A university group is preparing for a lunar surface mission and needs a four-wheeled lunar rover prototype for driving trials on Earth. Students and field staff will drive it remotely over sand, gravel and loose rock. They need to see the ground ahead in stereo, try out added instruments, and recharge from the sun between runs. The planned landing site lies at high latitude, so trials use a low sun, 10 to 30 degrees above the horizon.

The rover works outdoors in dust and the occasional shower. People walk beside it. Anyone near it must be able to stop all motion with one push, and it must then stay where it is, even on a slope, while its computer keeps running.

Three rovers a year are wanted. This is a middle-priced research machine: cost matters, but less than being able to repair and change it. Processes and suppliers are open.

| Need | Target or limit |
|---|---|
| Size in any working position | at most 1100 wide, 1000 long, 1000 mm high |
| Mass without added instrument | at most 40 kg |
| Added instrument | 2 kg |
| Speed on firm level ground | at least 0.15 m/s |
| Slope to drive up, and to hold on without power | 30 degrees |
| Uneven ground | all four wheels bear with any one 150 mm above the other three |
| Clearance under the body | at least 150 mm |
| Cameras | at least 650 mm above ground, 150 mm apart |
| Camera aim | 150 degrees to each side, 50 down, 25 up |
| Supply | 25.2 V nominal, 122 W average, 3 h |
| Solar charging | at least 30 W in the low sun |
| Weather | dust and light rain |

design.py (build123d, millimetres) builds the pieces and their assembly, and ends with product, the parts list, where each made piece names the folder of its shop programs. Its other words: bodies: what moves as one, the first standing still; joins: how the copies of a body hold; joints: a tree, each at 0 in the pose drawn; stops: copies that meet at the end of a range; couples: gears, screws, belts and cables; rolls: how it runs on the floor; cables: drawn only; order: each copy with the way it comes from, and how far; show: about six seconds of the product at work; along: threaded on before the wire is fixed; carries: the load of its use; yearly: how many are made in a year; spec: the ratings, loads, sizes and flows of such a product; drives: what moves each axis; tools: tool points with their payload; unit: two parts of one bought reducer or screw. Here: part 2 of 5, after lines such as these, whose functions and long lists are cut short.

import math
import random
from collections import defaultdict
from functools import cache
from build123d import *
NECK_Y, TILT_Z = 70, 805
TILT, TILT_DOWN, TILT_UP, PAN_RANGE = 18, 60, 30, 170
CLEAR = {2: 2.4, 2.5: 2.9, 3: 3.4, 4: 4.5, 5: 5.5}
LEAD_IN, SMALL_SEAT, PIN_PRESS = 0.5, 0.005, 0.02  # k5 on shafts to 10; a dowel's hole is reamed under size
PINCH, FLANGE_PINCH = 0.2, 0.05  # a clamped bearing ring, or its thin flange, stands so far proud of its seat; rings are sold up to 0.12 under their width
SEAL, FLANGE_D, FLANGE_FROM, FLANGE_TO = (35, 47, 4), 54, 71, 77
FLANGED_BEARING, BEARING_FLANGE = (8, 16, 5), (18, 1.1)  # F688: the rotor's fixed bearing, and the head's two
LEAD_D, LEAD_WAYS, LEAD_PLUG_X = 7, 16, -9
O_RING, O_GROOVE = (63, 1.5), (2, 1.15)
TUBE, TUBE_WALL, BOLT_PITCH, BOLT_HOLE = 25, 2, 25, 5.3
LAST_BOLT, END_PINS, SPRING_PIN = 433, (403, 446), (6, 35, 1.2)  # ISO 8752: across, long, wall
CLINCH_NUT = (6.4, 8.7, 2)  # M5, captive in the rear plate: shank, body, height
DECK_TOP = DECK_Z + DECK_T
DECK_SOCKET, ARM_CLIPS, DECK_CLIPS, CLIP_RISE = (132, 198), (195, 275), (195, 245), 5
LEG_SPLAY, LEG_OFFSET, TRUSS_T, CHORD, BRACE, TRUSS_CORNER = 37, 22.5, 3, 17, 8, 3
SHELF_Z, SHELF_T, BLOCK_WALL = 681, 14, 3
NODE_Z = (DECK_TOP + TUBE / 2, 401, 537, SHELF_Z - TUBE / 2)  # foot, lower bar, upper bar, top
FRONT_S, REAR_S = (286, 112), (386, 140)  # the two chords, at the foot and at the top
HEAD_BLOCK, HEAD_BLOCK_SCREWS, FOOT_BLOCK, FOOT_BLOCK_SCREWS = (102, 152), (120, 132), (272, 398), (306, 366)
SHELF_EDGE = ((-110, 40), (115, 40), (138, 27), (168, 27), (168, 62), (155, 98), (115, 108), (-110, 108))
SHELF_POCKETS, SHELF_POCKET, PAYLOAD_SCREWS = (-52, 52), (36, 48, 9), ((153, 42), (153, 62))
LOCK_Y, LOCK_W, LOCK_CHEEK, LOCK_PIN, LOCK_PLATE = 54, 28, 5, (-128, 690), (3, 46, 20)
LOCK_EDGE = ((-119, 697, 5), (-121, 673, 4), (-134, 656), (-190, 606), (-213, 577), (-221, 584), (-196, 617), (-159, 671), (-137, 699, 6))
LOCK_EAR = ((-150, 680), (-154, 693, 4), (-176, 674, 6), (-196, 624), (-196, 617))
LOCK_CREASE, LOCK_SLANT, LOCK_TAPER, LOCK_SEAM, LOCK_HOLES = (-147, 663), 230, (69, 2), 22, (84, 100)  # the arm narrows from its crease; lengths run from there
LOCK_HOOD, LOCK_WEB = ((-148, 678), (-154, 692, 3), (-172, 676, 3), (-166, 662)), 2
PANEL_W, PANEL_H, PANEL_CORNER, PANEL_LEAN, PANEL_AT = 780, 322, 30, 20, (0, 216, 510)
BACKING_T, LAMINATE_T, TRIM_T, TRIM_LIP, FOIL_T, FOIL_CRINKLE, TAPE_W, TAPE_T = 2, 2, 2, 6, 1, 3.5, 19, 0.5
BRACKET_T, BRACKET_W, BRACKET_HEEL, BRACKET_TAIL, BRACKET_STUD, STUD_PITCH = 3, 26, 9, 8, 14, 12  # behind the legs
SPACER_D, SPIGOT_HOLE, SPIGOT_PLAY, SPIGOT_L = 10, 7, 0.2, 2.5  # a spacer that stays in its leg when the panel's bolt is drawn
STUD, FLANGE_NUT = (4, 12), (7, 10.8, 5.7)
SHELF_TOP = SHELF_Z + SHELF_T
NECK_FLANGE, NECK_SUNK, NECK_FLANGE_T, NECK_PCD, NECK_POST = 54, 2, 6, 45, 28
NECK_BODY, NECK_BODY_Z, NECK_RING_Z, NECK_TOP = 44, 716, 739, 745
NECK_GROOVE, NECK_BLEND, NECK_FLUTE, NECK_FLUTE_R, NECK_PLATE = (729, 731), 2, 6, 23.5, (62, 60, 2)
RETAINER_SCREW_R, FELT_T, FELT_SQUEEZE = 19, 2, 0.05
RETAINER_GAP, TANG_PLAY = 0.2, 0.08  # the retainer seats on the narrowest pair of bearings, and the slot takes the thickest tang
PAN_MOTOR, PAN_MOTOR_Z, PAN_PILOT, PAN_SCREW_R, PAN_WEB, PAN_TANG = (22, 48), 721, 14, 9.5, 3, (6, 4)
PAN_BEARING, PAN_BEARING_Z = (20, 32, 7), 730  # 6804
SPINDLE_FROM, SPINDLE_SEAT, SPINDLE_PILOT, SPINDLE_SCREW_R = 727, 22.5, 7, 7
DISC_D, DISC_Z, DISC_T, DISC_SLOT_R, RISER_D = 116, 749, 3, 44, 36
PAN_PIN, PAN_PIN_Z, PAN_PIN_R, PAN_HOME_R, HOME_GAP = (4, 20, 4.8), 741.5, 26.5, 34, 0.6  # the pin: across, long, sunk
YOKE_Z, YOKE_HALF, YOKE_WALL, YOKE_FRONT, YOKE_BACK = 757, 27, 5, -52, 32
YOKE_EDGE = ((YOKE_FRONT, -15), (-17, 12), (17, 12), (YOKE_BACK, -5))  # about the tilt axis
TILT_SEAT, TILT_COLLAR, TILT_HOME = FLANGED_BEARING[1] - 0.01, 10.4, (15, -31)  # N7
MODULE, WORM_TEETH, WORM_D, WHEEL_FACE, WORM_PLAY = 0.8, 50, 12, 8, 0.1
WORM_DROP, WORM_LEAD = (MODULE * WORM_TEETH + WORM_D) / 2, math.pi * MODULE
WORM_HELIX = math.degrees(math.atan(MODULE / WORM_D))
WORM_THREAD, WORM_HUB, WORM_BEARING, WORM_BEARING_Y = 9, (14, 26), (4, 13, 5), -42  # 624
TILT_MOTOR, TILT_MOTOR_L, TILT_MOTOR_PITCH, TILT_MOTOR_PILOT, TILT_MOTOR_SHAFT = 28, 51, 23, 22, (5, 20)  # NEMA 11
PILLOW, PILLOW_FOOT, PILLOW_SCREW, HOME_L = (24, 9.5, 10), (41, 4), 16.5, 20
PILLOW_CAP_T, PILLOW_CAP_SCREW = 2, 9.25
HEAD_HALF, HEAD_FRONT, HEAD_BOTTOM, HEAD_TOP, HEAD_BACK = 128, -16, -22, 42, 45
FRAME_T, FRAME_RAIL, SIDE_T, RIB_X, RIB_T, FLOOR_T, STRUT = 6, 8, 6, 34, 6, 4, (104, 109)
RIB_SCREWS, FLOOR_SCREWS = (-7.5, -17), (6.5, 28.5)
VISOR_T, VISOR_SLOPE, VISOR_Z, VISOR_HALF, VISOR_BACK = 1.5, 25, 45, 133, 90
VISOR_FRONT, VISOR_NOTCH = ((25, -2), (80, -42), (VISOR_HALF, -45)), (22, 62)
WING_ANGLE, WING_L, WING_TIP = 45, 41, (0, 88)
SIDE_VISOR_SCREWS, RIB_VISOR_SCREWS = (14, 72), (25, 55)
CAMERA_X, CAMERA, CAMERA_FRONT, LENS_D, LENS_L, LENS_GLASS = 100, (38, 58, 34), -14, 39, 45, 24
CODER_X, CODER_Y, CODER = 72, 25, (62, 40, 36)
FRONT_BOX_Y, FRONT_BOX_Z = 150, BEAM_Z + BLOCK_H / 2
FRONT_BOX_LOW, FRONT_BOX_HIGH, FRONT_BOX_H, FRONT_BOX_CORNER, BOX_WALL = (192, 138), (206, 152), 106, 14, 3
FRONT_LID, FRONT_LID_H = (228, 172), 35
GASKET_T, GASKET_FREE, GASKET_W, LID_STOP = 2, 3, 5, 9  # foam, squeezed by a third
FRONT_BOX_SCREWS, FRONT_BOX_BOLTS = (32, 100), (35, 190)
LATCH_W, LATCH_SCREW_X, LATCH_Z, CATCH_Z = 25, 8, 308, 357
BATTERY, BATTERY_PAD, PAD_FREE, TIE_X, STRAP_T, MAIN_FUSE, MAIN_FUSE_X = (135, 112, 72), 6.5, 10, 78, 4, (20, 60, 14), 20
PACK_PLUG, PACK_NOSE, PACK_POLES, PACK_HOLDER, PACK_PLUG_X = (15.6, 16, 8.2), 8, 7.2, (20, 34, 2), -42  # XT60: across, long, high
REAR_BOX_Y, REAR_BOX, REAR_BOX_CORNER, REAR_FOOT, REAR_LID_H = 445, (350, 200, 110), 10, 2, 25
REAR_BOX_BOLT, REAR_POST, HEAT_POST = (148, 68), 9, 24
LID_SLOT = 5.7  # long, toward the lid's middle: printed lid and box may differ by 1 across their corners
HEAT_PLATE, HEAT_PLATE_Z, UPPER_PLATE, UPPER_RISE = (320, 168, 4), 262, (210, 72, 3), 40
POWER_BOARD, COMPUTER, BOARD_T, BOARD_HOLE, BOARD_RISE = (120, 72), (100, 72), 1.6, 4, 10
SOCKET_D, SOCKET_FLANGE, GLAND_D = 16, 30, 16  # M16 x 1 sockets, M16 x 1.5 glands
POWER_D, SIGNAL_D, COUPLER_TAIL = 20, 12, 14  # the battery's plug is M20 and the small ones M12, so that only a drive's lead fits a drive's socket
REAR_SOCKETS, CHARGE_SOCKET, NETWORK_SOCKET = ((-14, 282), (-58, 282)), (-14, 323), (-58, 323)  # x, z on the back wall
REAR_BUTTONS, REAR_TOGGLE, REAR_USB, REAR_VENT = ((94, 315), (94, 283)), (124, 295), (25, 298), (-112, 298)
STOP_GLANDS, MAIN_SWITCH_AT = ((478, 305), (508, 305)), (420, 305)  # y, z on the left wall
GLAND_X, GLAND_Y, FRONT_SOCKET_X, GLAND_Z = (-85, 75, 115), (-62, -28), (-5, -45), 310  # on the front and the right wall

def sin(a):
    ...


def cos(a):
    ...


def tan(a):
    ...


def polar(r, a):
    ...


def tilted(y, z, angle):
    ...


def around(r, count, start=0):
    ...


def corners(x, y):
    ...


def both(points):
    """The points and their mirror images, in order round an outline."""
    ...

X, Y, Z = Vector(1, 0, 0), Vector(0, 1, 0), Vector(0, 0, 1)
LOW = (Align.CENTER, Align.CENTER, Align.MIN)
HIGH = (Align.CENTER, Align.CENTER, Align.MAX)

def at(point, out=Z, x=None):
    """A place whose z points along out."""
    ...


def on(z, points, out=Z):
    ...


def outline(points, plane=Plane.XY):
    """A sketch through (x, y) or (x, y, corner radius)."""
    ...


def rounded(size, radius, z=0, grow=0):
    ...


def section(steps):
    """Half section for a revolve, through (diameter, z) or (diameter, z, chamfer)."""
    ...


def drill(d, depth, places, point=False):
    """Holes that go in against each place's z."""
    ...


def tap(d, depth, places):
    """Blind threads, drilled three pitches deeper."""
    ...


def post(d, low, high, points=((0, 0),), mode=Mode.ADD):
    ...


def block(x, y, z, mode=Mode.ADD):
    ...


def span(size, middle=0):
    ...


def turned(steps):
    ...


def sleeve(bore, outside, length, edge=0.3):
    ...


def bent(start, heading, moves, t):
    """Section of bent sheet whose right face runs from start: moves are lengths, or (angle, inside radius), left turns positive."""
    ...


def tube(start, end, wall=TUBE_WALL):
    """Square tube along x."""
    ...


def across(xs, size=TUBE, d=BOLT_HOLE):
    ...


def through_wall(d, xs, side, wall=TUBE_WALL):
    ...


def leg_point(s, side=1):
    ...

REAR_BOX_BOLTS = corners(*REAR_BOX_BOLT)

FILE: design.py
# ================================================================ mast
def chord(ends, z, inset=0):
    """Where a chord's middle, or a line beside it, crosses the height z."""
    slope = (ends[1] - ends[0]) / (NODE_Z[3] - NODE_Z[0])
    return ends[0] + slope * (z - NODE_Z[0]) + inset * math.hypot(1, slope), z


NODES = [chord(ends, z) for z in NODE_Z for ends in (FRONT_S, REAR_S)]
SCREWED_NODES, PANEL_NODES = (2, 4), (3, 5)


def make_truss_plate():
    low, high, half = DECK_TOP + 0.5, SHELF_Z - 0.5, CHORD / 2
    with BuildSketch() as windows:
        for z0, z1 in zip((NODE_Z[0] + TUBE / 2, NODE_Z[1] + half, NODE_Z[2] + half), (NODE_Z[1] - half, NODE_Z[2] - half, NODE_Z[3] - TUBE / 2)):
            Polygon(chord(FRONT_S, z0, half), chord(REAR_S, z0, -half), chord(REAR_S, z1, -half), chord(FRONT_S, z1, half), align=None)
        with BuildLine(mode=Mode.PRIVATE) as braces:
            Line(NODES[5], NODES[2])
            Line(NODES[2], NODES[1])
        trace(braces.line, BRACE, mode=Mode.SUBTRACT)
        fillet(windows.vertices(), TRUSS_CORNER)
    with BuildPart() as truss:
        extrude(outline([(*chord(FRONT_S, low, -half), 3), (*chord(REAR_S, low, half), 3), (*chord(REAR_S, high, half), 3), (*chord(FRONT_S, high, -half), 3)]), TRUSS_T)
        extrude(windows.sketch, TRUSS_T, dir=Z, mode=Mode.SUBTRACT)
        drill(BOLT_HOLE, TRUSS_T, on(TRUSS_T, NODES))
        drill(SPIGOT_HOLE, TRUSS_T, on(TRUSS_T, [NODES[k] for k in PANEL_NODES]))
    return truss.part


def make_truss_spacer():
    with BuildPart() as spacer:  # tapped M5 right through
        revolve(section([(0, 0), (8, 0, 0.3), (8, TUBE, 0.3), (0, TUBE)]), Axis.Z)
        drill(5, TUBE, on(TUBE, [(0, 0)]))
    return spacer.part


def make_bracket_spacer():
    spigot, shoulder, end = SPIGOT_HOLE - SPIGOT_PLAY, SPIGOT_L + TUBE, 2 * SPIGOT_L + TUBE
    return turned([(BOLT_HOLE, 0, 0.2), (spigot, 0, 0.2), (spigot, SPIGOT_L), (SPACER_D, SPIGOT_L, 0.3), (SPACER_D, shoulder, 0.3), (spigot, shoulder), (spigot, end, 0.2), (BOLT_HOLE, end, 0.2)])


def leg_block(ends, screws, bolts, side, d, access):
    with BuildPart() as piece:
        tube(*ends, BLOCK_WALL)
        across(bolts)
        through_wall(CLEAR[d], screws, side, BLOCK_WALL)
        through_wall(access, screws, -side, BLOCK_WALL)
    return piece.part


def make_head_block():
    return leg_block(HEAD_BLOCK, HEAD_BLOCK_SCREWS, (FRONT_S[1], REAR_S[1]), 1, 4, 8)


def make_foot_block():
    return leg_block(FOOT_BLOCK, FOOT_BLOCK_SCREWS, (FRONT_S[0], REAR_S[0]), -1, 5, 10)


NECK_SCREWS = around(NECK_PCD / 2, 4, 45)
LOCK_PLATE_SCREWS = (LOCK_Y + 20, LOCK_Y + 30)


def make_shelf():
    with BuildPart() as shelf:
        extrude(outline(SHELF_EDGE), SHELF_T)
        with BuildSketch():
            with Locations(*[(x, NECK_Y + 4) for x in SHELF_POCKETS]):
                RectangleRounded(*SHELF_POCKET[:2], 6)
        extrude(amount=SHELF_POCKET[2], mode=Mode.SUBTRACT)
        drill(NECK_FLANGE + 0.1, NECK_SUNK, on(SHELF_T, [(0, NECK_Y)]))
        drill(PAN_MOTOR[0] + 2, SHELF_T, on(SHELF_T, [(0, NECK_Y)]))
        drill(CLEAR[4], SHELF_T, on(SHELF_T, [(x, NECK_Y + y) for x, y in NECK_SCREWS]))
        tap(4, 9, on(0, both([leg_point(s) for s in HEAD_BLOCK_SCREWS]), -Z))
        drill(5, SHELF_T, on(SHELF_T, PAYLOAD_SCREWS))  # added sensors hang under the overhang, out of the head's sweep
        tap(3, 8, [at((SHELF_EDGE[0][0], y, SHELF_T / 2), -X) for y in LOCK_PLATE_SCREWS])
    return shelf.part


def make_neck_plate():
    """Lies under the shelf, beneath the heads of the neck's screws."""
    with BuildPart() as plate:
        extrude(rounded(NECK_PLATE, 3), NECK_PLATE[2])
        drill(PAN_MOTOR[0] + 2, NECK_PLATE[2], on(NECK_PLATE[2], [(0, 0)]))
        drill(CLEAR[4], NECK_PLATE[2], on(NECK_PLATE[2], NECK_SCREWS))
    return plate.part


LOCK_LUG = LOCK_W - 2 * LOCK_CHEEK - 0.4


def make_lock_bracket():
    """z points away from the shelf's right end, x along the rover's y, y down."""
    reach, pin = SHELF_EDGE[0][0] - LOCK_PIN[0], SHELF_Z + SHELF_T / 2 - LOCK_PIN[1]
    with BuildPart() as bracket:
        block((LOCK_Y - LOCK_W / 2, LOCK_Y - LOCK_W / 2 + LOCK_PLATE[1] + 4), (SHELF_T / 2 - LOCK_PLATE[2], SHELF_T / 2), (0, LOCK_PLATE[0]))
        block(span(LOCK_LUG, LOCK_Y), span(10, pin), (LOCK_PLATE[0], reach + 5))
        drill(CLEAR[3], LOCK_PLATE[0], on(LOCK_PLATE[0], [(y, 0) for y in LOCK_PLATE_SCREWS]))
        drill(CLEAR[4], LOCK_LUG, [at((LOCK_Y + LOCK_LUG / 2, pin, reach), X)])
    return bracket.part


def make_lock_arm():
    """The white arm that hangs from the shelf's right end, clamped on its lug; z is the rover's -y."""
    inner = [(LOCK_EDGE[0][0] + 5, 705), (-119, 680), (-136, 662), (-193, 611), (-205, 619), (-165, 705)]
    half, (run, step) = LOCK_W / 2, LOCK_TAPER
    along = Plane((*LOCK_CREASE, 0), x_dir=(*polar(1, LOCK_SLANT), 0), z_dir=(*polar(1, LOCK_SLANT - 90), 0))
    with BuildPart() as arm:
        extrude(outline(LOCK_EDGE), LOCK_W / 2, both=True)
        extrude(outline(inner), LOCK_W / 2 - LOCK_CHEEK, both=True, mode=Mode.SUBTRACT)
        for s in (1, -1):
            extrude(outline([(0, s * half), (run, s * (half - step)), (2 * run, s * (half - step)), (2 * run, s * (half + 1)), (0, s * (half + 1))], along), LOCK_W, both=True, mode=Mode.SUBTRACT)
        with Locations(along.location * Pos(-LOCK_SEAM, half, 0)):
            Box(0.8, 1.2, 2 * LOCK_W, mode=Mode.SUBTRACT)  # the seam across the front cheek
        drill(2.5, 2 * LOCK_W, [along.location * Pos(d, 0, LOCK_W) for d in LOCK_HOLES])
        extrude(outline([*LOCK_EAR, LOCK_EDGE[3], LOCK_EDGE[2]], Plane.XY.offset(-LOCK_W / 2)), LOCK_CHEEK, dir=Z)
        extrude(outline([*LOCK_EDGE[2:4], *LOCK_EDGE[6:8]]), LOCK_WEB / 2, both=True)
        extrude(outline(LOCK_HOOD), LOCK_CHEEK - half, dir=Z)
        drill(CLEAR[4], LOCK_W, on(LOCK_W / 2, [LOCK_PIN]))
        with Locations(Location((-144, 684, LOCK_W / 2), (0, 0, 52))):
            with GridLocations(3.2, 0, 6, 1):
                Box(1.6, 5, 3)  # thumb ribs
    return arm.part


# ================================================================ solar panel
PANEL = at(PANEL_AT, (0, -cos(PANEL_LEAN), -sin(PANEL_LEAN)), X)
PANEL_CORE = (PANEL_W - 2 * TRIM_T, PANEL_H - 2 * TRIM_T)
CORE_CORNER = PANEL_CORNER - TRIM_T


def leg_frame(side):
    """x along the leg's s, y up; z is square to the leg, outward on the left and inward on the right."""
    along = Vector(side * sin(LEG_SPLAY), cos(LEG_SPLAY), 0)
    return at((*leg_point(0, side), 0), along.cross(Z), along)


def bracket_layout(level, side=1):
    """A panel bracket lies on a leg's inner plate at a rear node, and turns outward behind the leg along the line where that plate meets the panel."""
    leg, panel = Plane(leg_frame(side)), Plane(PANEL)
    inward = leg.z_dir * -side
    node = leg.from_local_coords((*NODES[PANEL_NODES[level]], 0)) + inward * (TUBE / 2 + TRUSS_T + BRACKET_T)
    along = (inward * panel.z_dir.dot(inward) - panel.z_dir).normalized()
    angle = 180 - inward.get_angle(panel.z_dir)
    apex = (panel.origin - node).dot(panel.z_dir) / along.dot(panel.z_dir)
    place = at(node, -inward, along)
    foot = place * at((apex + BRACKET_STUD * cos(angle), 0, BRACKET_STUD * sin(angle)), (-sin(angle), 0, cos(angle)), Y)
    return place, apex, angle, foot


def panel_bracket(level):
    _, apex, angle, _ = bracket_layout(level)
    setback = 2 * BRACKET_T * tan(angle / 2)
    with BuildPart() as bracket:
        extrude(Plane.XZ * bent((-BRACKET_HEEL, 0), 0, [BRACKET_HEEL + apex - setback, (angle, BRACKET_T), BRACKET_STUD - setback + BRACKET_TAIL], BRACKET_T), BRACKET_W / 2, both=True)
        drill(CLINCH_NUT[0], BRACKET_T, on(0, [(0, 0)], -Z))
        drill(CLEAR[4], BRACKET_T, [at((apex + BRACKET_STUD * cos(angle), y, BRACKET_STUD * sin(angle)), (sin(angle), 0, -cos(angle))) for y in span(STUD_PITCH)])
    return bracket.part


def make_lower_panel_bracket():
    return panel_bracket(0)


def make_upper_panel_bracket():
    return panel_bracket(1)


BRACKET_FEET = [PANEL.inverse() * bracket_layout(level, side)[3] for level in (0, 1) for side in (1, -1)]
STUD_POINTS = [tuple((foot * Pos(x, 0, 0)).position)[:2] for foot in BRACKET_FEET for x in span(STUD_PITCH)]


def make_panel_backing():
    """The light frame that the laminate is bonded to."""
    rib, edge = 22, 28
    top, end, x0, x1 = PANEL_CORE[1] / 2 - edge, PANEL_CORE[0] / 2 - edge, BRACKET_FEET[2].position.X - rib, BRACKET_FEET[0].position.X + rib
    with BuildPart() as backing:
        extrude(rounded(PANEL_CORE, CORE_CORNER), BACKING_T)
        with BuildSketch():
            with GridLocations(0, top + rib / 2, 1, 2):
                RectangleRounded(2 * x0, top - rib / 2, 10)
                with GridLocations(end + x1, 0, 2, 1):
                    RectangleRounded(end - x1, top - rib / 2, 10)
        extrude(amount=BACKING_T, mode=Mode.SUBTRACT)
        drill(STUD[0], BACKING_T, on(BACKING_T, STUD_POINTS))  # plain and square-edged, not deburred: the studs' heads displace this metal and clinch in it
    return backing.part


def make_edge_tape():
    with BuildPart() as tape:
        extrude(rounded(PANEL_CORE, CORE_CORNER, grow=-1), TAPE_T)
        extrude(rounded(PANEL_CORE, CORE_CORNER, grow=-1 - TAPE_W), TAPE_T, mode=Mode.SUBTRACT)
    return tape.part


# ================================================================ neck, yoke and tilt gear
PAN_BEARING_TO, FELT_Z = PAN_BEARING_Z + 2 * PAN_BEARING[2], DISC_Z - FELT_T + FELT_SQUEEZE
PAN_SCREWS, SPINDLE_SCREWS, RETAINER_SCREWS = around(PAN_SCREW_R, 3, 90), around(SPINDLE_SCREW_R, 4, 45), around(RETAINER_SCREW_R, 4, 45)
NECK_FLUTES = [polar(NECK_FLUTE_R, a) for a in (0, 180, 270)]
YOKE_FLOOR, WORM_Z = YOKE_Z + YOKE_WALL, TILT_Z - WORM_DROP


def make_neck():
    foot, bore, web = SHELF_TOP - NECK_SUNK, PAN_BEARING[1], PAN_MOTOR_Z + PAN_WEB
    with BuildPart() as neck:
        revolve(section([(PAN_MOTOR[0] + 0.5, foot, LEAD_IN), (NECK_FLANGE, foot, LEAD_IN), (NECK_FLANGE, foot + NECK_FLANGE_T), (NECK_POST, foot + NECK_FLANGE_T), (NECK_POST, NECK_BODY_Z), (NECK_BODY, NECK_BODY_Z),
                         (NECK_BODY, NECK_RING_Z - 3), (NECK_BODY - 2, NECK_RING_Z - 3), (NECK_BODY - 2, NECK_RING_Z), (NECK_BODY, NECK_RING_Z), (NECK_BODY, NECK_TOP, LEAD_IN), (bore, NECK_TOP, LEAD_IN),
                         (bore, PAN_BEARING_Z), (29, PAN_BEARING_Z), (29, web), (PAN_PILOT, web),
                         (PAN_PILOT, PAN_MOTOR_Z), (PAN_MOTOR[0] + 0.5, PAN_MOTOR_Z)]), Axis.Z)
        fillet(neck.edges().filter_by(GeomType.CIRCLE).filter_by(lambda e: abs(e.radius - NECK_POST / 2) < 0.01).sort_by(Axis.Z)[0], NECK_BLEND)
        revolve(section([(d, z) for d, levels in ((NECK_BODY - 2, NECK_GROOVE), (NECK_BODY + 2, NECK_GROOVE[::-1])) for z in levels]), Axis.Z, mode=Mode.SUBTRACT)
        post(NECK_FLUTE, NECK_BODY_Z, NECK_TOP, NECK_FLUTES, Mode.SUBTRACT)
        drill(4, NECK_FLANGE_T, on(foot, NECK_SCREWS, -Z))
        drill(CLEAR[2], PAN_WEB, on(web, PAN_SCREWS))
        tap(2, 5, on(NECK_TOP, RETAINER_SCREWS))
        drill(PAN_PIN[0] - PIN_PRESS, PAN_PIN[2], [at((0, NECK_BODY / 2, PAN_PIN_Z), Y)])
        drill(PAN_PIN[0] - 0.2, PAN_PIN[2] + 0.5, [at((0, NECK_BODY / 2, PAN_PIN_Z), Y)])
    return neck.part


def make_pan_retainer():
    """Clamps the outer rings of both pan bearings in the neck, and carries the felt."""
    spigot, under = PAN_BEARING[1] - 0.1, NECK_TOP + RETAINER_GAP
    with BuildPart() as retainer:
        revolve(section([(29, PAN_BEARING_TO), (spigot, PAN_BEARING_TO, 0.3), (spigot, under), (NECK_BODY, under), (NECK_BODY, FELT_Z, 0.3), (29, FELT_Z, 0.3)]), Axis.Z)
        with Locations(*on(FELT_Z, RETAINER_SCREWS)):
            CounterSinkHole(CLEAR[2] / 2, 2.25, counter_sink_angle=90)
    return retainer.part

def make_pan_spindle():
    d, pilot = PAN_BEARING[0] + 0.01, SPINDLE_PILOT - 0.05
    with BuildPart() as spindle:  # the groove takes a circlip DIN 471 20 x 1.2, the slot the gearmotor's tang
        revolve(section([(0, SPINDLE_FROM), (d, SPINDLE_FROM, LEAD_IN), (d, PAN_BEARING_Z - 1.3), (19, PAN_BEARING_Z - 1.3), (19, PAN_BEARING_Z), (d, PAN_BEARING_Z), (d, PAN_BEARING_TO), (SPINDLE_SEAT, PAN_BEARING_TO),
                         (SPINDLE_SEAT, DISC_Z), (pilot, DISC_Z), (pilot, YOKE_FLOOR - 1, LEAD_IN), (0, YOKE_FLOOR - 1)]), Axis.Z)
        with BuildSketch(Plane.XY.offset(SPINDLE_FROM)):
            SlotOverall(11, PAN_TANG[1] + TANG_PLAY)
        extrude(amount=8, mode=Mode.SUBTRACT)
        tap(3, 8, on(DISC_Z, SPINDLE_SCREWS))
    return spindle.part


def make_felt_ring():
    with BuildPart() as ring:  # soft wool felt, which only brushes the disc
        post(NECK_BODY - 2, 0, FELT_T)
        post(PAN_BEARING[1] + 1, 0, FELT_T, mode=Mode.SUBTRACT)
    return ring.part


def make_pan_disc():
    with BuildPart() as disc:
        post(DISC_D, 0, DISC_T)
        with BuildSketch():
            for start in (15, 105, 195, 285):
                SlotArc(CenterArc((0, 0), DISC_SLOT_R, start, 60), 5)
        extrude(amount=DISC_T, mode=Mode.SUBTRACT)
        drill(SPINDLE_PILOT, DISC_T, on(DISC_T, [(0, 0)]))
        drill(CLEAR[3], DISC_T, on(DISC_T, SPINDLE_SCREWS))
        drill(CLEAR[4], DISC_T, on(DISC_T, [(0, -PAN_PIN_R)]))  # the stop screw meets the neck's pin at 171 degrees
        drill(5, DISC_T, on(DISC_T, [(PAN_HOME_R, 0)]))
    return disc.part


def make_riser():
    h = YOKE_Z - DISC_Z - DISC_T
    with BuildPart() as riser:
        add(sleeve(SPINDLE_PILOT, RISER_D, h))
        drill(CLEAR[3], h, on(h, SPINDLE_SCREWS))
    return riser.part


# two pins meet the head three degrees past the ends of its range
TILT_PINS = [tilted(15, HEAD_BOTTOM - FLOOR_T - 1.5, -TILT_UP - 3), tilted(HEAD_FRONT - 1.5, 24, TILT_DOWN + 3)]
TILT_MOTOR_SCREWS = corners(TILT_MOTOR_PITCH / 2, TILT_MOTOR_PITCH / 2)
PILLOW_Y, PILLOW_SEAT = WORM_BEARING_Y + PINCH + PILLOW[2] / 2, PILLOW[2] + PINCH - WORM_BEARING[2]
PILLOW_CAP_SCREWS = both([(PILLOW_CAP_SCREW, 0)])


def make_yoke():
    """About the tilt axis."""
    foot, floor, inner, wall = YOKE_Z - TILT_Z, YOKE_FLOOR - TILT_Z, YOKE_HALF - YOKE_WALL, YOKE_BACK - YOKE_WALL
    with BuildPart() as yoke:
        extrude(outline([(YOKE_FRONT, foot), *[(*p, 6) for p in YOKE_EDGE], (YOKE_BACK, foot)], Plane.YZ), YOKE_HALF, both=True)
        extrude(outline(both([(inner, YOKE_FRONT - 1), (inner, wall, 6)]), Plane.XY.offset(floor)), 2 * -floor, dir=Z, mode=Mode.SUBTRACT)
        block(span(2 * inner), (0, YOKE_BACK), (TILT_MOTOR / 2 + 2 - WORM_DROP, -foot), Mode.SUBTRACT)
        drill(TILT_SEAT, 2 * YOKE_HALF, [at((YOKE_HALF, 0, 0), X)])
        drill(3 - PIN_PRESS, YOKE_WALL, [at((YOKE_HALF, *p), X) for p in TILT_PINS])
        drill(5, YOKE_WALL, [at((-YOKE_HALF, *TILT_HOME), -X)])
        drill(SPINDLE_PILOT, YOKE_WALL, on(floor, [(0, 0)]))
        drill(CLEAR[3], YOKE_WALL, on(floor, SPINDLE_SCREWS))
        drill(3, YOKE_WALL, on(floor, both([(PILLOW_SCREW, PILLOW_Y)])))
        drill(TILT_MOTOR_PILOT + 0.03, YOKE_WALL, [at((0, YOKE_BACK, -WORM_DROP), Y)])
        drill(CLEAR[2.5], YOKE_WALL, [at((x, YOKE_BACK, z - WORM_DROP), Y) for x, z in TILT_MOTOR_SCREWS])
    return yoke.part


def make_worm_pillow():
    """With its cap it takes the worm's thrust both ways; about the worm's axis, z toward the front."""
    foot, (w, top, t) = YOKE_FLOOR - WORM_Z, PILLOW
    with BuildPart() as pillow:
        extrude(outline(both([(PILLOW_FOOT[0] / 2, foot), (PILLOW_FOOT[0] / 2, foot + PILLOW_FOOT[1]), (w / 2, foot + PILLOW_FOOT[1], 1.6), (w / 2, top, 7)])), t, dir=Z)
        drill(11, t, on(t, [(0, 0)]))
        drill(WORM_BEARING[1], t - PILLOW_SEAT, on(t, [(0, 0)]))
        drill(2, t, on(t, PILLOW_CAP_SCREWS))
        drill(CLEAR[3], PILLOW_FOOT[1], [at((s * PILLOW_SCREW, foot + PILLOW_FOOT[1], t / 2), Y) for s in (1, -1)])
    return pillow.part


def make_pillow_cap():
    """Clamps the outer ring of the worm's bearing, with its screws at 0.15 N m; the E-clip turns freely in its bore."""
    with BuildPart() as cap:
        extrude(rounded((PILLOW[0], 2 * PILLOW[1]), 7), PILLOW_CAP_T)
        drill(10.5, PILLOW_CAP_T, on(PILLOW_CAP_T, [(0, 0)]))
        drill(CLEAR[2], PILLOW_CAP_T, on(PILLOW_CAP_T, PILLOW_CAP_SCREWS))
    return cap.part


WORM_TIP, WORM_ROOT = WORM_D + 2 * MODULE, WORM_D - 2.5 * MODULE
WORM_BEVEL, WORM_SET_Y = 2, WORM_HUB[1] - 5  # both ends of the thread are bevelled to below its root, so that it runs out blunt


def worm_blank():
    """z is the rover's y from the tilt axis."""
    d, seat, bore = WORM_BEARING[0] + SMALL_SEAT, WORM_BEARING_Y, TILT_MOTOR_SHAFT[0] + 0.02
    deep, neck = YOKE_BACK - TILT_MOTOR_SHAFT[1] - 1, WORM_ROOT - 0.6
    return section([(0, seat - 2.5), (d, seat - 2.5, 0.3), (d, seat - 0.7), (3.2, seat - 0.7), (3.2, seat), (d, seat), (d, seat + WORM_BEARING[2]), (6.5, seat + WORM_BEARING[2]), (6.5, seat + 8), (neck, seat + 8, 0.5),
                    (neck, -WORM_THREAD), (WORM_TIP, -WORM_THREAD, WORM_BEVEL), (WORM_TIP, WORM_THREAD, WORM_BEVEL), (neck, WORM_THREAD), (neck, WORM_HUB[0]), (WORM_TIP, WORM_HUB[0]),
                    (WORM_TIP, WORM_HUB[1], LEAD_IN), (bore, WORM_HUB[1], 0.3), (bore, deep), (0, deep - bore / 2 / tan(59))])


def make_worm():
    """Single start, right hand, 20 degree flanks."""
    half = lambda d: WORM_LEAD / 4 + (d - WORM_D) / 2 * tan(20)
    top = WORM_TIP + 0.4
    turns = math.ceil(WORM_THREAD / WORM_LEAD) + 1
    with BuildPart() as groove:
        sweep(section([(WORM_ROOT, -half(WORM_ROOT)), (top, -half(top)), (top, half(top)), (WORM_ROOT, half(WORM_ROOT))]), Edge.make_helix(WORM_LEAD, WORM_LEAD, WORM_D / 2), is_frenet=True)
    with BuildPart() as worm:
        revolve(worm_blank(), Axis.Z)
        for k in range(1 - turns, turns - 1):
            with Locations(Location((0, 0, k * WORM_LEAD), (0, 0, 90))):
                add(groove.part, mode=Mode.SUBTRACT)
        drill(3, WORM_TIP / 2, [at((0, WORM_TIP / 2, WORM_SET_Y), Y)])
    return worm.part


WHEEL_HUB, WHEEL_HUB_L, BORE_LEAD_IN = 18, 9, 0.4


def lead_in_bore(d, low, high, size=BORE_LEAD_IN):
    """A bore along z with a lead-in at each end."""
    revolve(section([(0, low), (d + 2 * size, low), (d, low + size), (d, high - size), (d + 2 * size, high), (0, high)]), Axis.Z, mode=Mode.SUBTRACT)


def make_worm_wheel():
    pitch_r = MODULE * WORM_TEETH / 2
    base, root, tip = pitch_r * cos(20), pitch_r - 1.25 * MODULE, pitch_r + MODULE
    involute = lambda r: math.degrees(math.sqrt((r / base) ** 2 - 1) - math.acos(base / r))
    half = lambda r: math.degrees((WORM_LEAD / 2 - WORM_PLAY) / 2 / pitch_r) + involute(pitch_r) - involute(r)
    twist = math.degrees(WHEEL_FACE * tan(WORM_HELIX) / pitch_r)
    with BuildSketch(Plane.XY.offset(-WHEEL_FACE / 2)) as teeth:
        with BuildLine():
            for k in range(WORM_TEETH):
                a, step = 360 * k / WORM_TEETH - twist / 2, 360 / WORM_TEETH
                for s in (-1, 1):
                    ThreePointArc(*[polar(r, a + s * half(r)) for r in (root, pitch_r, tip)])
                Line(polar(tip, a - half(tip)), polar(tip, a + half(tip)))
                Line(polar(root, a + half(root)), polar(root, a + step - half(root)))
        make_face()
    with BuildPart() as wheel:
        add(Solid.extrude_linear_with_rotation(teeth.sketch.face(), (0, 0, 0), (0, 0, WHEEL_FACE), twist))
        post(WHEEL_HUB, WHEEL_FACE / 2, WHEEL_FACE / 2 + WHEEL_HUB_L)
        lead_in_bore(FLANGED_BEARING[0], -WHEEL_FACE / 2, WHEEL_FACE / 2 + WHEEL_HUB_L)
        drill(4, WHEEL_HUB / 2, [at((-WHEEL_HUB / 2, 0, (WHEEL_FACE + WHEEL_HUB_L) / 2), -X)])
    return wheel.part


TILT_FLAT, TILT_SET_X = 0.6, (-RIB_X - RIB_T / 2, (WHEEL_FACE + WHEEL_HUB_L) / 2, RIB_X + RIB_T / 2)


def make_tilt_shaft():
    """Goes in until its collar meets the left bearing; the bush is the collar's fellow on the right. The bays then slide on against both."""
    d, end, collar = FLANGED_BEARING[0] - 0.025, RIB_X + RIB_T + 1, YOKE_HALF + BEARING_FLANGE[1]
    with BuildPart() as shaft:
        revolve(section([(0, -end), (d, -end, LEAD_IN), (d, collar), (TILT_COLLAR, collar, 0.2), (TILT_COLLAR, RIB_X, 0.2), (d, RIB_X), (d, end, LEAD_IN), (0, end)]), Axis.Z)
        for z in TILT_SET_X:
            block((-d, TILT_FLAT - FLANGED_BEARING[0] / 2), span(d), span(5, z), Mode.SUBTRACT)
    return shaft.part


def make_tilt_bush():
    return sleeve(FLANGED_BEARING[0] + 0.1, TILT_COLLAR, RIB_X - YOKE_HALF - BEARING_FLANGE[1], 0.2)


# ================================================================ head
FRAME_BACK, FRAME_HALF = HEAD_FRONT + FRAME_T, HEAD_HALF - SIDE_T
FRAME_SCREWS = (HEAD_TOP - FRAME_RAIL / 2, HEAD_BOTTOM + FRAME_RAIL / 2)
FLOOR_MID = (FRAME_BACK + HEAD_BACK) / 2
CAMERA_SCREWS, CODER_SCREWS = [(CAMERA_X, FLOOR_MID + y) for y in (-15, 15)], [(CODER_X, FLOOR_MID + y) for y in (-8, 8)]


def slope(v):
    return HEAD_FRONT + v * cos(VISOR_SLOPE), VISOR_Z - v * sin(VISOR_SLOPE)


def edge_taps(t, visor_screws):
    tap(3, 7.5, [at((*slope(v), t / 2), (sin(VISOR_SLOPE), cos(VISOR_SLOPE), 0)) for v in visor_screws] + [at((y, HEAD_BOTTOM, t / 2), -Y) for y in FLOOR_SCREWS])


def make_head_frame():
    rail, inner = HEAD_TOP - FRAME_RAIL, RIB_X - 1
    with BuildPart() as frame:
        extrude(outline(both([(inner - 5, rail), (inner, rail - 6), (inner, HEAD_BOTTOM), (FRAME_HALF, HEAD_BOTTOM), (FRAME_HALF, HEAD_BOTTOM + FRAME_RAIL), (STRUT[1], -11, 2), (STRUT[1], rail, 2),
                              (FRAME_HALF, rail), (FRAME_HALF, HEAD_TOP)])), FRAME_T, dir=Z)
        for s in (1, -1):
            extrude(outline([(s * 40, rail, 3), (s * 40, 9, 3), (s * 46, 2, 3), (s * STRUT[0], -10, 2), (s * STRUT[0], rail, 2)]), FRAME_T, dir=Z, mode=Mode.SUBTRACT)
        drill(CLEAR[3], FRAME_T, on(FRAME_T, both([(RIB_X + RIB_T / 2, z) for z in RIB_SCREWS])))
        drill(CLEAR[3], FRAME_T, on(FRAME_T, both([(RIB_X + RIB_T / 2, 0)])))  # for the set screws in the ribs
        tap(3, 6, [at((s * FRAME_HALF, z, FRAME_T / 2), X * s) for s in (1, -1) for z in FRAME_SCREWS])
    return frame.part


def make_head_side():
    with BuildPart() as side:
        extrude(outline([(HEAD_FRONT, HEAD_BOTTOM), (HEAD_BACK, HEAD_BOTTOM), (slope(VISOR_BACK)[0], -7), slope(VISOR_BACK), slope(0)]), SIDE_T)
        extrude(outline([(36, -14, 2), (44, -15, 2), (60, -3, 2), (36, 2, 2)]), SIDE_T, mode=Mode.SUBTRACT)
        drill(10, SIDE_T, on(SIDE_T, [(0, 0)]))
        drill(CLEAR[3], SIDE_T, on(SIDE_T, [(HEAD_FRONT + FRAME_T / 2, z) for z in FRAME_SCREWS]))
        edge_taps(SIDE_T, SIDE_VISOR_SCREWS)
    return side.part


def make_head_rib():
    with BuildPart() as rib:
        extrude(outline([(FRAME_BACK, HEAD_BOTTOM), (HEAD_BACK, HEAD_BOTTOM), slope((HEAD_BACK - HEAD_FRONT) / cos(VISOR_SLOPE)), slope(FRAME_T / cos(VISOR_SLOPE))]), RIB_T)
        extrude(outline([(12, -6, 3), (38, -6, 3), (38, 6, 3), (12, 16, 3)]), RIB_T, mode=Mode.SUBTRACT)
        lead_in_bore(FLANGED_BEARING[0], 0, RIB_T)
        drill(3, -FRAME_BACK, [at((FRAME_BACK, 0, RIB_T / 2), -X)])
        tap(3, 7, [at((FRAME_BACK, z, RIB_T / 2), -X) for z in RIB_SCREWS])
        edge_taps(RIB_T, RIB_VISOR_SCREWS)
    return rib.part


def make_bay_floor():
    """Alike about its middle, so that one shape serves both bays."""
    with BuildPart() as floor:
        block((RIB_X, HEAD_HALF + 1.5), (FRAME_BACK, HEAD_BACK), (0, FLOOR_T))
        drill(CLEAR[3], FLOOR_T, on(FLOOR_T, [(x, y) for x in (RIB_X + RIB_T / 2, HEAD_HALF - SIDE_T / 2) for y in FLOOR_SCREWS] + CODER_SCREWS))
        with Locations(*[(*p, FLOOR_T) for p in CAMERA_SCREWS]):
            CounterSinkHole(CLEAR[3] / 2, 3.4, counter_sink_angle=90)
    return floor.part


VISOR_SCREWS = both([(HEAD_HALF - SIDE_T / 2, v) for v in SIDE_VISOR_SCREWS] + [(RIB_X + RIB_T / 2, v) for v in RIB_VISOR_SCREWS])
VISOR_EDGE = both([*VISOR_FRONT, (VISOR_HALF, VISOR_BACK), (VISOR_NOTCH[0], VISOR_BACK), VISOR_NOTCH])
WING_EDGE = [(0, VISOR_FRONT[-1][1]), (4, VISOR_FRONT[-1][1]), (WING_L, WING_TIP[0]), (WING_L, WING_TIP[1]), (0, VISOR_BACK)]


def make_visor():
    front = VISOR_FRONT[-1][1]
    hinge = Plane((VISOR_HALF + VISOR_T * sin(WING_ANGLE), 0, -VISOR_T * (1 - cos(WING_ANGLE))), x_dir=(cos(WING_ANGLE), 0, -sin(WING_ANGLE)), z_dir=(sin(WING_ANGLE), 0, cos(WING_ANGLE)))
    with BuildPart() as wing:
        extrude(Plane.XZ.offset(-front) * bent((VISOR_HALF, 0), 0, [(-WING_ANGLE, VISOR_T)], VISOR_T), VISOR_BACK - front, dir=Y)
        extrude(outline(WING_EDGE, hinge), VISOR_T, dir=hinge.z_dir)
    with BuildPart() as visor:
        extrude(outline(VISOR_EDGE), VISOR_T, dir=Z)
        add(wing.part)
        mirror(wing.part, Plane.YZ)
        drill(CLEAR[3], VISOR_T, on(VISOR_T, VISOR_SCREWS))
    return visor.part


# ================================================================ boxes (each about the middle of its footprint, z from the floor)
FRONT_BOX_TOP = FRONT_BOX_Z + FRONT_BOX_H
FRONT_LID_UNDER = FRONT_BOX_TOP + GASKET_T
FRONT_LID_TOP = FRONT_LID_UNDER + BOX_WALL
FRONT_FLOOR = FRONT_BOX_Z + BOX_WALL
BATTERY_TOP = FRONT_FLOOR + BATTERY_PAD + BATTERY[2]
FRONT_FIXINGS = [(x, y - FRONT_BOX_Y) for x, y in both([FRONT_BOX_SCREWS, FRONT_BOX_BOLTS])]
BATTERY_SOCKET = at((FRONT_BOX_HIGH[0] / 2, -30, 304), X, Y)
LID_SOCKET = at((-50, 62, FRONT_LID_TOP), Z, X)
LATCH_FACES = [at((0, -s * FRONT_LID[1] / 2, 0), Y * -s, X * s) for s in (1, -1)]  # x across, y up


def latch_screws(z):
    return [face * Pos(x, z, 0) for face in LATCH_FACES for x in (LATCH_SCREW_X, -LATCH_SCREW_X)]


def cradle_rib(k, side, plane):
    """Slopes up into the wall, so that the battery slides home from wherever it is let down. k: 0 across the box, 1 along it."""
    inner, low, high = BATTERY[k] / 2 + 0.5, (FRONT_BOX_LOW[k] - BOX_WALL) / 2, (FRONT_BOX_HIGH[k] - BOX_WALL) / 2
    edge = [(inner, FRONT_FLOOR - 1), (inner, FRONT_FLOOR + 30), (inner + 3, BATTERY_TOP - 6), (high, FRONT_BOX_TOP - 0.5), (low, FRONT_FLOOR - 1)]
    return outline([(side * u, z) for u, z in edge], plane)


def make_front_box():
    with BuildPart() as box:
        loft([rounded(FRONT_BOX_LOW, FRONT_BOX_CORNER, FRONT_BOX_Z), rounded(FRONT_BOX_HIGH, FRONT_BOX_CORNER, FRONT_BOX_TOP)], ruled=True)
        block(span(LATCH_W), span(FRONT_LID[1]), (LATCH_Z - 6, LATCH_Z + 24))
        with Locations(BATTERY_SOCKET):
            Box(POWER_D + 16, POWER_D + 16, 8, align=HIGH)
        loft([rounded(FRONT_BOX_LOW, FRONT_BOX_CORNER, FRONT_FLOOR, -BOX_WALL), rounded(FRONT_BOX_HIGH, FRONT_BOX_CORNER, FRONT_BOX_TOP, -BOX_WALL)], ruled=True, mode=Mode.SUBTRACT)
        with Locations(BATTERY_SOCKET * Pos(0, 0, -BOX_WALL)):
            Cylinder(POWER_D / 2 + 6, 10, align=HIGH, mode=Mode.SUBTRACT)
        drill(POWER_D + 0.4, BOX_WALL, [BATTERY_SOCKET])
        post(12, FRONT_FLOOR, BATTERY_TOP, both([(TIE_X, 0)]))
        for s in (1, -1):  # the battery's cradle
            for place in (-52, 52):
                extrude(cradle_rib(0, s, Plane.XZ.offset(place)), BOX_WALL / 2, both=True)
            for place in (-18, 18):
                extrude(cradle_rib(1, s, Plane.YZ.offset(place)), BOX_WALL / 2, both=True)
        drill(5, 12, on(BATTERY_TOP, both([(TIE_X, 0)])))
        drill(CLEAR[5], BOX_WALL, on(FRONT_FLOOR, FRONT_FIXINGS))
        drill(2.3, 10, latch_screws(LATCH_Z))
    return box.part


def make_front_lid():
    low = FRONT_LID_TOP - FRONT_LID_H
    with BuildPart() as lid:
        extrude(rounded(FRONT_LID, FRONT_BOX_CORNER, low), FRONT_LID_H)
        fillet(lid.edges().group_by(Axis.Z)[-1], 4)
        extrude(rounded(FRONT_LID, FRONT_BOX_CORNER, low, -2.5), FRONT_LID_H - BOX_WALL, mode=Mode.SUBTRACT)
        extrude(rounded(FRONT_BOX_HIGH, FRONT_BOX_CORNER, FRONT_LID_UNDER, 2.4), -7)
        for face in LATCH_FACES:
            with Locations(face * Pos(0, (CATCH_Z - 5 + FRONT_LID_UNDER) / 2, -1)):
                Box(LATCH_W, FRONT_LID_UNDER - CATCH_Z + 5, 8, align=HIGH)
        extrude(rounded(FRONT_BOX_HIGH, FRONT_BOX_CORNER, FRONT_LID_UNDER, 0.4), -7, mode=Mode.SUBTRACT)
        drill(2.3, 10, latch_screws(CATCH_Z))
        drill(SOCKET_D + 0.4, BOX_WALL, [LID_SOCKET])
    return lid.part


def make_lid_gasket():
    with BuildPart() as gasket:
        extrude(rounded(FRONT_BOX_HIGH, FRONT_BOX_CORNER), GASKET_FREE)
        extrude(rounded(FRONT_BOX_HIGH, FRONT_BOX_CORNER, grow=-GASKET_W), GASKET_FREE, mode=Mode.SUBTRACT)
    return gasket.part


def make_box_spacer():
    return sleeve(BOLT_HOLE, 14, FRONT_BOX_Z - DECK_TOP)


def make_battery_pad():
    with BuildPart() as pad:  # presses the battery against its strap
        extrude(rounded(BATTERY, 5), PAD_FREE)
        with Locations(*[(x, math.copysign(BATTERY[1] / 2, y)) for x, y in FRONT_FIXINGS]):
            Box(14, 48, PAD_FREE, align=LOW, mode=Mode.SUBTRACT)
    return pad.part


def make_battery_strap():
    with BuildPart() as strap:  # carries the main fuse and the pack's plug
        extrude(rounded((2 * TIE_X + 16, 30), 6), STRAP_T)
        drill(CLEAR[4], STRAP_T, on(STRAP_T, both([(TIE_X, 0)])))
        drill(3, STRAP_T, on(STRAP_T, [(MAIN_FUSE_X + y, x) for x, y in unit_screws(MAIN_FUSE)] + [(PACK_PLUG_X + y, x) for x, y in unit_screws(PACK_HOLDER)]))
    return strap.part


REAR_BOX_Z = DECK_TOP + REAR_FOOT
REAR_BOX_TOP = REAR_BOX_Z + REAR_BOX[2]
REAR_POSTS = corners(REAR_BOX[0] / 2 - REAR_POST, REAR_BOX[1] / 2 - REAR_POST)


def front_wall(x):
    return at((x, -REAR_BOX[1] / 2, GLAND_Z), -Y, X)


def back_wall(x, z):
    return at((x, REAR_BOX[1] / 2, z), Y, -X)


def left_wall(y, z):
    return at((REAR_BOX[0] / 2, y - REAR_BOX_Y, z), X, Y)


GLANDS, FRONT_SOCKETS = [front_wall(x) for x in GLAND_X] + [at((-REAR_BOX[0] / 2, y, GLAND_Z), -X, Y) for y in GLAND_Y] + [left_wall(*p) for p in STOP_GLANDS], [front_wall(x) for x in FRONT_SOCKET_X]
SIGNAL_GLAND, BATTERY_GLAND, SOLAR_GLAND, CAMERA_GLAND, STEPPER_GLAND, RIGHT_STOP_GLAND, LEFT_STOP_GLAND = GLANDS


def make_rear_box():
    with BuildPart() as box:
        extrude(rounded(REAR_BOX, REAR_BOX_CORNER, REAR_BOX_Z), REAR_BOX[2])
        extrude(rounded(REAR_BOX, REAR_BOX_CORNER, REAR_BOX_Z + BOX_WALL, -BOX_WALL), REAR_BOX[2], mode=Mode.SUBTRACT)
        post(14, REAR_BOX_Z, REAR_BOX_TOP, REAR_POSTS)
        post(HEAT_POST + 8, DECK_TOP, HEAT_PLATE_Z, REAR_BOX_BOLTS)
        for s in (1, -1):
            block(span(34, s * 120), (REAR_BOX[1] / 2, REAR_BOX[1] / 2 + 5), (REAR_BOX_TOP - 6, REAR_BOX_TOP))
        drill(5, 12, on(REAR_BOX_TOP, REAR_POSTS))
        drill(HEAT_POST + 0.4, HEAT_PLATE_Z - DECK_TOP, on(HEAT_PLATE_Z, REAR_BOX_BOLTS))
        drill(SOCKET_D + 0.4, BOX_WALL, GLANDS + FRONT_SOCKETS + [back_wall(*p) for p in (*REAR_SOCKETS, CHARGE_SOCKET, NETWORK_SOCKET, *REAR_BUTTONS, REAR_TOGGLE, REAR_USB, REAR_VENT)] + [left_wall(*MAIN_SWITCH_AT)])
    return box.part


def make_heat_post():
    """Sealed into the box's floor, with heat paste on both faces: leads the heat plate's heat into the deck"""
    return sleeve(CLEAR[5], HEAT_POST, HEAT_PLATE_Z - DECK_TOP)


def make_rear_lid():
    top, under = REAR_BOX_TOP + REAR_LID_H, REAR_BOX_TOP + GASKET_T
    with BuildPart() as lid:
        extrude(rounded(REAR_BOX, REAR_BOX_CORNER, REAR_BOX_TOP - 4, 2.4), REAR_LID_H + 4)
        fillet(lid.edges().group_by(Axis.Z)[-1], 3)
        extrude(rounded(REAR_BOX, REAR_BOX_CORNER, REAR_BOX_TOP, -BOX_WALL), REAR_LID_H - BOX_WALL, mode=Mode.SUBTRACT)
        post(14, REAR_BOX_TOP, top - 1, REAR_POSTS)
        extrude(rounded(REAR_BOX, REAR_BOX_CORNER, under, 0.4), -4 - GASKET_T, mode=Mode.SUBTRACT)
        post(LID_STOP, REAR_BOX_TOP, under, REAR_POSTS)  # the screws clamp through these, not through the gasket
        for s in (1, -1):
            block(span(35, s * 120), (REAR_BOX[1] / 2, REAR_BOX[1] / 2 + 5), (REAR_BOX_TOP - 4, REAR_BOX_TOP), Mode.SUBTRACT)
        with BuildSketch(Plane.XY.offset(top)):
            for x, y in REAR_POSTS:
                with Locations((x, y)):
                    SlotOverall(LID_SLOT, CLEAR[4], rotation=math.degrees(math.atan2(y, x)))
        extrude(amount=-REAR_LID_H, mode=Mode.SUBTRACT)
        drill(8.5, REAR_LID_H - 8, on(top, REAR_POSTS))
    return lid.part


def make_rear_gasket():
    with BuildPart() as gasket:
        extrude(rounded(REAR_BOX, REAR_BOX_CORNER), GASKET_FREE)
        extrude(rounded(REAR_BOX, REAR_BOX_CORNER, grow=-GASKET_W), GASKET_FREE, mode=Mode.SUBTRACT)
        post(LID_STOP + 8, 0, GASKET_FREE, REAR_POSTS)
        post(LID_STOP + 0.4, 0, GASKET_FREE, REAR_POSTS, Mode.SUBTRACT)
    return gasket.part


# name: size, places on the heat plate or the upper plate
UNITS = {"Motor controller": ((42, 66, 22), [(-118 + 46 * k, 34) for k in range(4)]), "Charge fuse": ((20, 60, 20), [(68, 34)]),
         "Solar charger": ((34, 66, 26), [(101, 34)]), "Contactor": ((32, 54, 36), [(122, -40)])}
UPPER_AT = (-49, 34)
UPPER_UNITS = {"Head driver": ((56, 62, 18), [(-116, 34)]), "Inertial unit": ((32, 46, 14), [(-70, 34)]), "Network switch": ((38, 62, 16), [(-33, 34)]), "Radio": ((56, 62, 16), [(16, 34)])}
UPPER_POSTS = [(UPPER_AT[0] + x, UPPER_AT[1] + y) for x, y in corners(UPPER_PLATE[0] / 2 - 6, UPPER_PLATE[1] / 2 - 22)]
COMPUTER_AT, POWER_BOARD_AT, COMPUTER_PORTS = (-84, -42), (35, -42), {"spare": -19, "network": 0, "USB": 19}


def unit_screws(size, point=(0, 0)):
    return [(point[0], point[1] + s * (size[1] / 2 - 4.5)) for s in (1, -1)]


def board_holes(size, point=(0, 0)):
    return [(point[0] + x, point[1] + y) for x, y in corners(size[0] / 2 - BOARD_HOLE, size[1] / 2 - BOARD_HOLE)]


BOARD_POSTS = board_holes(COMPUTER, COMPUTER_AT) + board_holes(POWER_BOARD, POWER_BOARD_AT)


def make_heat_plate():
    t = HEAT_PLATE[2]
    with BuildPart() as plate:
        extrude(rounded(HEAT_PLATE, 12), t)
        drill(CLEAR[5], t, on(t, REAR_BOX_BOLTS))
        drill(3, t, on(t, [p for size, places in UNITS.values() for point in places for p in unit_screws(size, point)] + BOARD_POSTS + UPPER_POSTS))
    return plate.part


def make_upper_plate():
    t = UPPER_PLATE[2]
    with BuildPart() as plate:
        extrude(Pos(*UPPER_AT) * rounded(UPPER_PLATE, 5), t)
        drill(CLEAR[3], t, on(t, UPPER_POSTS))
        drill(3, t, on(t, [p for size, places in UPPER_UNITS.values() for point in places for p in unit_screws(size, point)]))
    return plate.part


def make_power_board():
    with BuildPart() as board:
        Box(*POWER_BOARD, BOARD_T, align=LOW)
        drill(3.2, BOARD_T, on(BOARD_T, board_holes(POWER_BOARD)))
    return board.part


# ================================================================ standard fasteners and bearings
CAP_HEADS = {2: (3.8, 1.5), 2.5: (4.5, 2), 3: (5.5, 2.5), 4: (7, 3), 5: (8.5, 4)}  # head, key
BUTTON_HEADS = {3: (5.7, 1.65, 2), 4: (7.6, 2.2, 2.5), 5: (9.5, 2.75, 3)}  # head, height, key
LOCK_NUTS, LARGE_WASHER = {4: (7, 3.2, 5), 5: (8, 4.7, 6.2)}, (3.2, 9, 0.8)
SEALING_WASHERS = {4: (4.1, 9, 1), 5: (5.1, 10, 1)}
RIVET_HEADS = {2.4: (5, 1), 3.2: (6.5, 1.3), 4: (8.4, 1.7), 6.4: (13.4, 2.7)}
INNER_RINGS = {4: 5.6, 8: 10.6, 20: 23.8, 25: 32}  # outside of the inner ring, by the bore


def hexagon(flats, z=0):
    with BuildSketch(Plane.XY.offset(z)) as sketch:
        RegularPolygon(flats / 2, 6, major_radius=False)
    return sketch.sketch


def shank(d, length):
    return [(0, -length), (d, -length, 0.12 * d), (d, 0)]


def make_cap_screw(d, length):
    head, key = CAP_HEADS[d]
    with BuildPart() as screw:
        revolve(section([*shank(d, length), (head, 0), (head, d, 0.1 * d), (0, d)]), Axis.Z)
        extrude(hexagon(key, d), -0.55 * d, mode=Mode.SUBTRACT)
    return screw.part


def make_button_screw(d, length):
    head, h, key = BUTTON_HEADS[d]
    with BuildPart() as screw:
        with BuildSketch(Plane.XZ):
            with BuildLine():
                Polyline((0.2 * head, h), (0, h), (0, -length), (0.38 * d, -length), (d / 2, 0.12 * d - length), (d / 2, 0), (head / 2, 0), (head / 2, 0.15 * h))
                RadiusArc((head / 2, 0.15 * h), (0.2 * head, h), -0.6 * head)
            make_face()
        revolve(axis=Axis.Z)
        extrude(hexagon(key, h), -0.6 * h, mode=Mode.SUBTRACT)
    return screw.part


def make_countersunk_screw(d, length):
    with BuildPart() as screw:
        revolve(section([*shank(d, length)[:2], (d, -0.62 * d), (2.24 * d, 0), (0, 0)]), Axis.Z)
        extrude(hexagon({2: 1.3, 3: 2}[d]), -0.43 * d, mode=Mode.SUBTRACT)
    return screw.part

def make_set_screw(d, length):
    with BuildPart() as screw:
        revolve(section([*shank(d, length), (0, 0)]), Axis.Z)
        extrude(hexagon(d / 2), -0.5 * d, mode=Mode.SUBTRACT)
    return screw.part


def make_tapping_screw(d, length):
    with BuildPart() as screw:
        revolve(section([(0, -length), (0.6, -length), (d, 0.8 * d - length), (d, 0), (5.5, 0), (5.5, 2.4, 1), (0, 2.4)]), Axis.Z)
        with Locations((0, 0, 2.4)):
            with PolarLocations(0, 2, 0, 180):
                Box(3, 0.7, 1.3, align=HIGH, mode=Mode.SUBTRACT)
    return screw.part


def make_lock_nut(d):
    flats, body, h = LOCK_NUTS[d]
    with BuildPart() as nut:
        extrude(hexagon(flats), body)
        revolve(section([(d, body), (flats - 0.5, body), (flats - 0.5, h, 0.5), (d, h)]), Axis.Z)
        post(d, 0, h, mode=Mode.SUBTRACT)
    return nut.part


def make_ring(bore, outside, length):
    with BuildPart() as ring:
        post(outside, 0, length)
        post(bore, 0, length, mode=Mode.SUBTRACT)
    return ring.part


def make_dowel(d, length):
    return turned([(0, 0), (d, 0, 0.3), (d, length, 0.3), (0, length)])


def make_spring_pin():
    d, length, wall = SPRING_PIN
    with BuildPart() as pin:
        with Locations((0, 0, -length)):
            add(make_ring(d - 2 * wall, d, length))
        chamfer(pin.edges().filter_by(GeomType.CIRCLE).group_by(SortBy.RADIUS)[-1], wall / 2)
        block((0, d), span(0.12 * d), (-length, 0), Mode.SUBTRACT)
    return pin.part


def make_insert():
    return turned([(4, 0), (4, -8), (5, -8), (5, 0)])


def make_stud():
    """Its ribbed head, which is pressed flush into the sheet round a plain hole, is left off"""
    d, length = STUD
    return turned([(0, 0), (d, 0), (d, length, 0.12 * d), (0, length)])


def make_clinch_nut():
    shank, body, h = CLINCH_NUT
    return turned([(5, -0.9), (shank, -0.9), (shank, 0), (body, 0), (body, h), (5, h)])


def make_flange_nut():
    flats, flange, h = FLANGE_NUT
    with BuildPart() as nut:
        revolve(section([(0, 0), (flange, 0), (flange, 0.8), (flats - 0.5, 1.6), (flats - 0.5, h, 0.5), (0, h)]), Axis.Z)
        extrude(hexagon(flats), h - 1.5)
        post(4, 0, h, mode=Mode.SUBTRACT)
    return nut.part


def make_blind_rivet(d, grip):
    """As set, with its blind head. Setting also swells the shank to fill its hole"""
    head, h = RIVET_HEADS[d]
    return turned([(0, 0.3 * h), (0.55 * d, h), (0.75 * head, 0.8 * h), (head, 0), (d, 0), (d, -grip), (1.45 * d, -grip - 0.2 * d), (d, -grip - d), (0, -grip - d)])


def make_nut(d, flats=7, h=3.2):
    with BuildPart() as nut:
        extrude(hexagon(flats), h)
        post(d, 0, h, mode=Mode.SUBTRACT)
    return nut.part


def make_standoff(length):
    with BuildPart() as standoff:
        extrude(hexagon(5.5), length)
        post(3, -6, 0)
        drill(3, 6, on(length, [(0, 0)]))
    return standoff.part


def make_slotted_nut(d, outside, h):
    with BuildPart() as nut:
        add(sleeve(d, outside, h))
        with PolarLocations(outside / 2, 4):
            Box(3.6, 5, h, align=LOW, mode=Mode.SUBTRACT)
    return nut.part


def make_circlip(groove, free, t):
    """Lies in its groove; free is the diameter of its other edge."""
    with BuildPart() as clip:
        add(make_ring(*sorted((groove, free)), t))
        block((0, max(groove, free)), span(0.12 * groove), (0, t), Mode.SUBTRACT)
    return clip.part


def make_e_clip(groove, outside, t):
    with BuildPart() as clip:
        add(make_ring(groove, outside, t))
        block((0, outside), span(0.82 * groove), (0, t), Mode.SUBTRACT)
    return clip.part


def make_inner_ring(size):
    return make_ring(size[0], 6.9 if size == WORM_BEARING else INNER_RINGS[size[0]], size[2])


def make_outer_ring(size, flange=None):
    """With the shields, which stand back from the faces."""
    (bore, outside, w), inner = size, 0.1 + (6.9 if size == WORM_BEARING else INNER_RINGS[size[0]])
    land = outside - 0.3 * (outside - bore)
    rim = [(outside, w - flange[1]), (flange[0], w - flange[1]), (flange[0], w)] if flange else [(outside, w, 0.2)]
    return turned([(inner, 0.3), (land, 0.3), (land, 0), (outside, 0, 0.2), *rim, (land, w), (land, w - 0.3), (inner, w - 0.3)])


def make_flanged_ring(inner):
    """The ring of balls is drawn as a band on the inner ring"""
    bore, outside, w = FLANGED_BEARING
    with BuildPart() as ring:
        add(make_inner_ring(FLANGED_BEARING) if inner else make_outer_ring(FLANGED_BEARING, BEARING_FLANGE))
        with BuildSketch(Plane.XZ), Locations(((bore + outside) / 4 - 0.3, w / 2)):
            Circle(1 if inner else 1.05)
        revolve(axis=Axis.Z, mode=Mode.ADD if inner else Mode.SUBTRACT)
    return ring.part


def make_o_ring():
    with BuildPart() as ring:
        Torus((O_RING[0] + O_RING[1]) / 2, O_RING[1] / 2)
    return ring.part


def make_shaft_seal():
    bore, outside, w = SEAL
    return turned([(outside, 0, 0.3), (outside, w), (bore + 1, w), (bore - 0.4, 1), (bore + 1, 0.4), (bore + 3, w - 1.2), (outside - 2.5, w - 1.2), (outside - 2.5, 0)])


def make_cable_clip():
    with BuildPart() as clip:
        Box(19, 19, 1.2, align=LOW)
        block(span(10), span(LEAD_D + 4), (1.2, 2 * CLIP_RISE))
        drill(LEAD_D, 10, [at((5, 0, CLIP_RISE), X)])
        block(span(10), span(LEAD_D - 2), (CLIP_RISE, 2 * CLIP_RISE), Mode.SUBTRACT)
    return clip.part


def make_hole_plug():
    return turned([(0, 1.2), (13, 1.2, 0.6), (13, 0), (9.9, 0), (9.9, -SIDE_T), (10.7, -SIDE_T), (9.4, -SIDE_T - 2), (8.4, -SIDE_T - 2), (8.4, 0), (0, 0)])
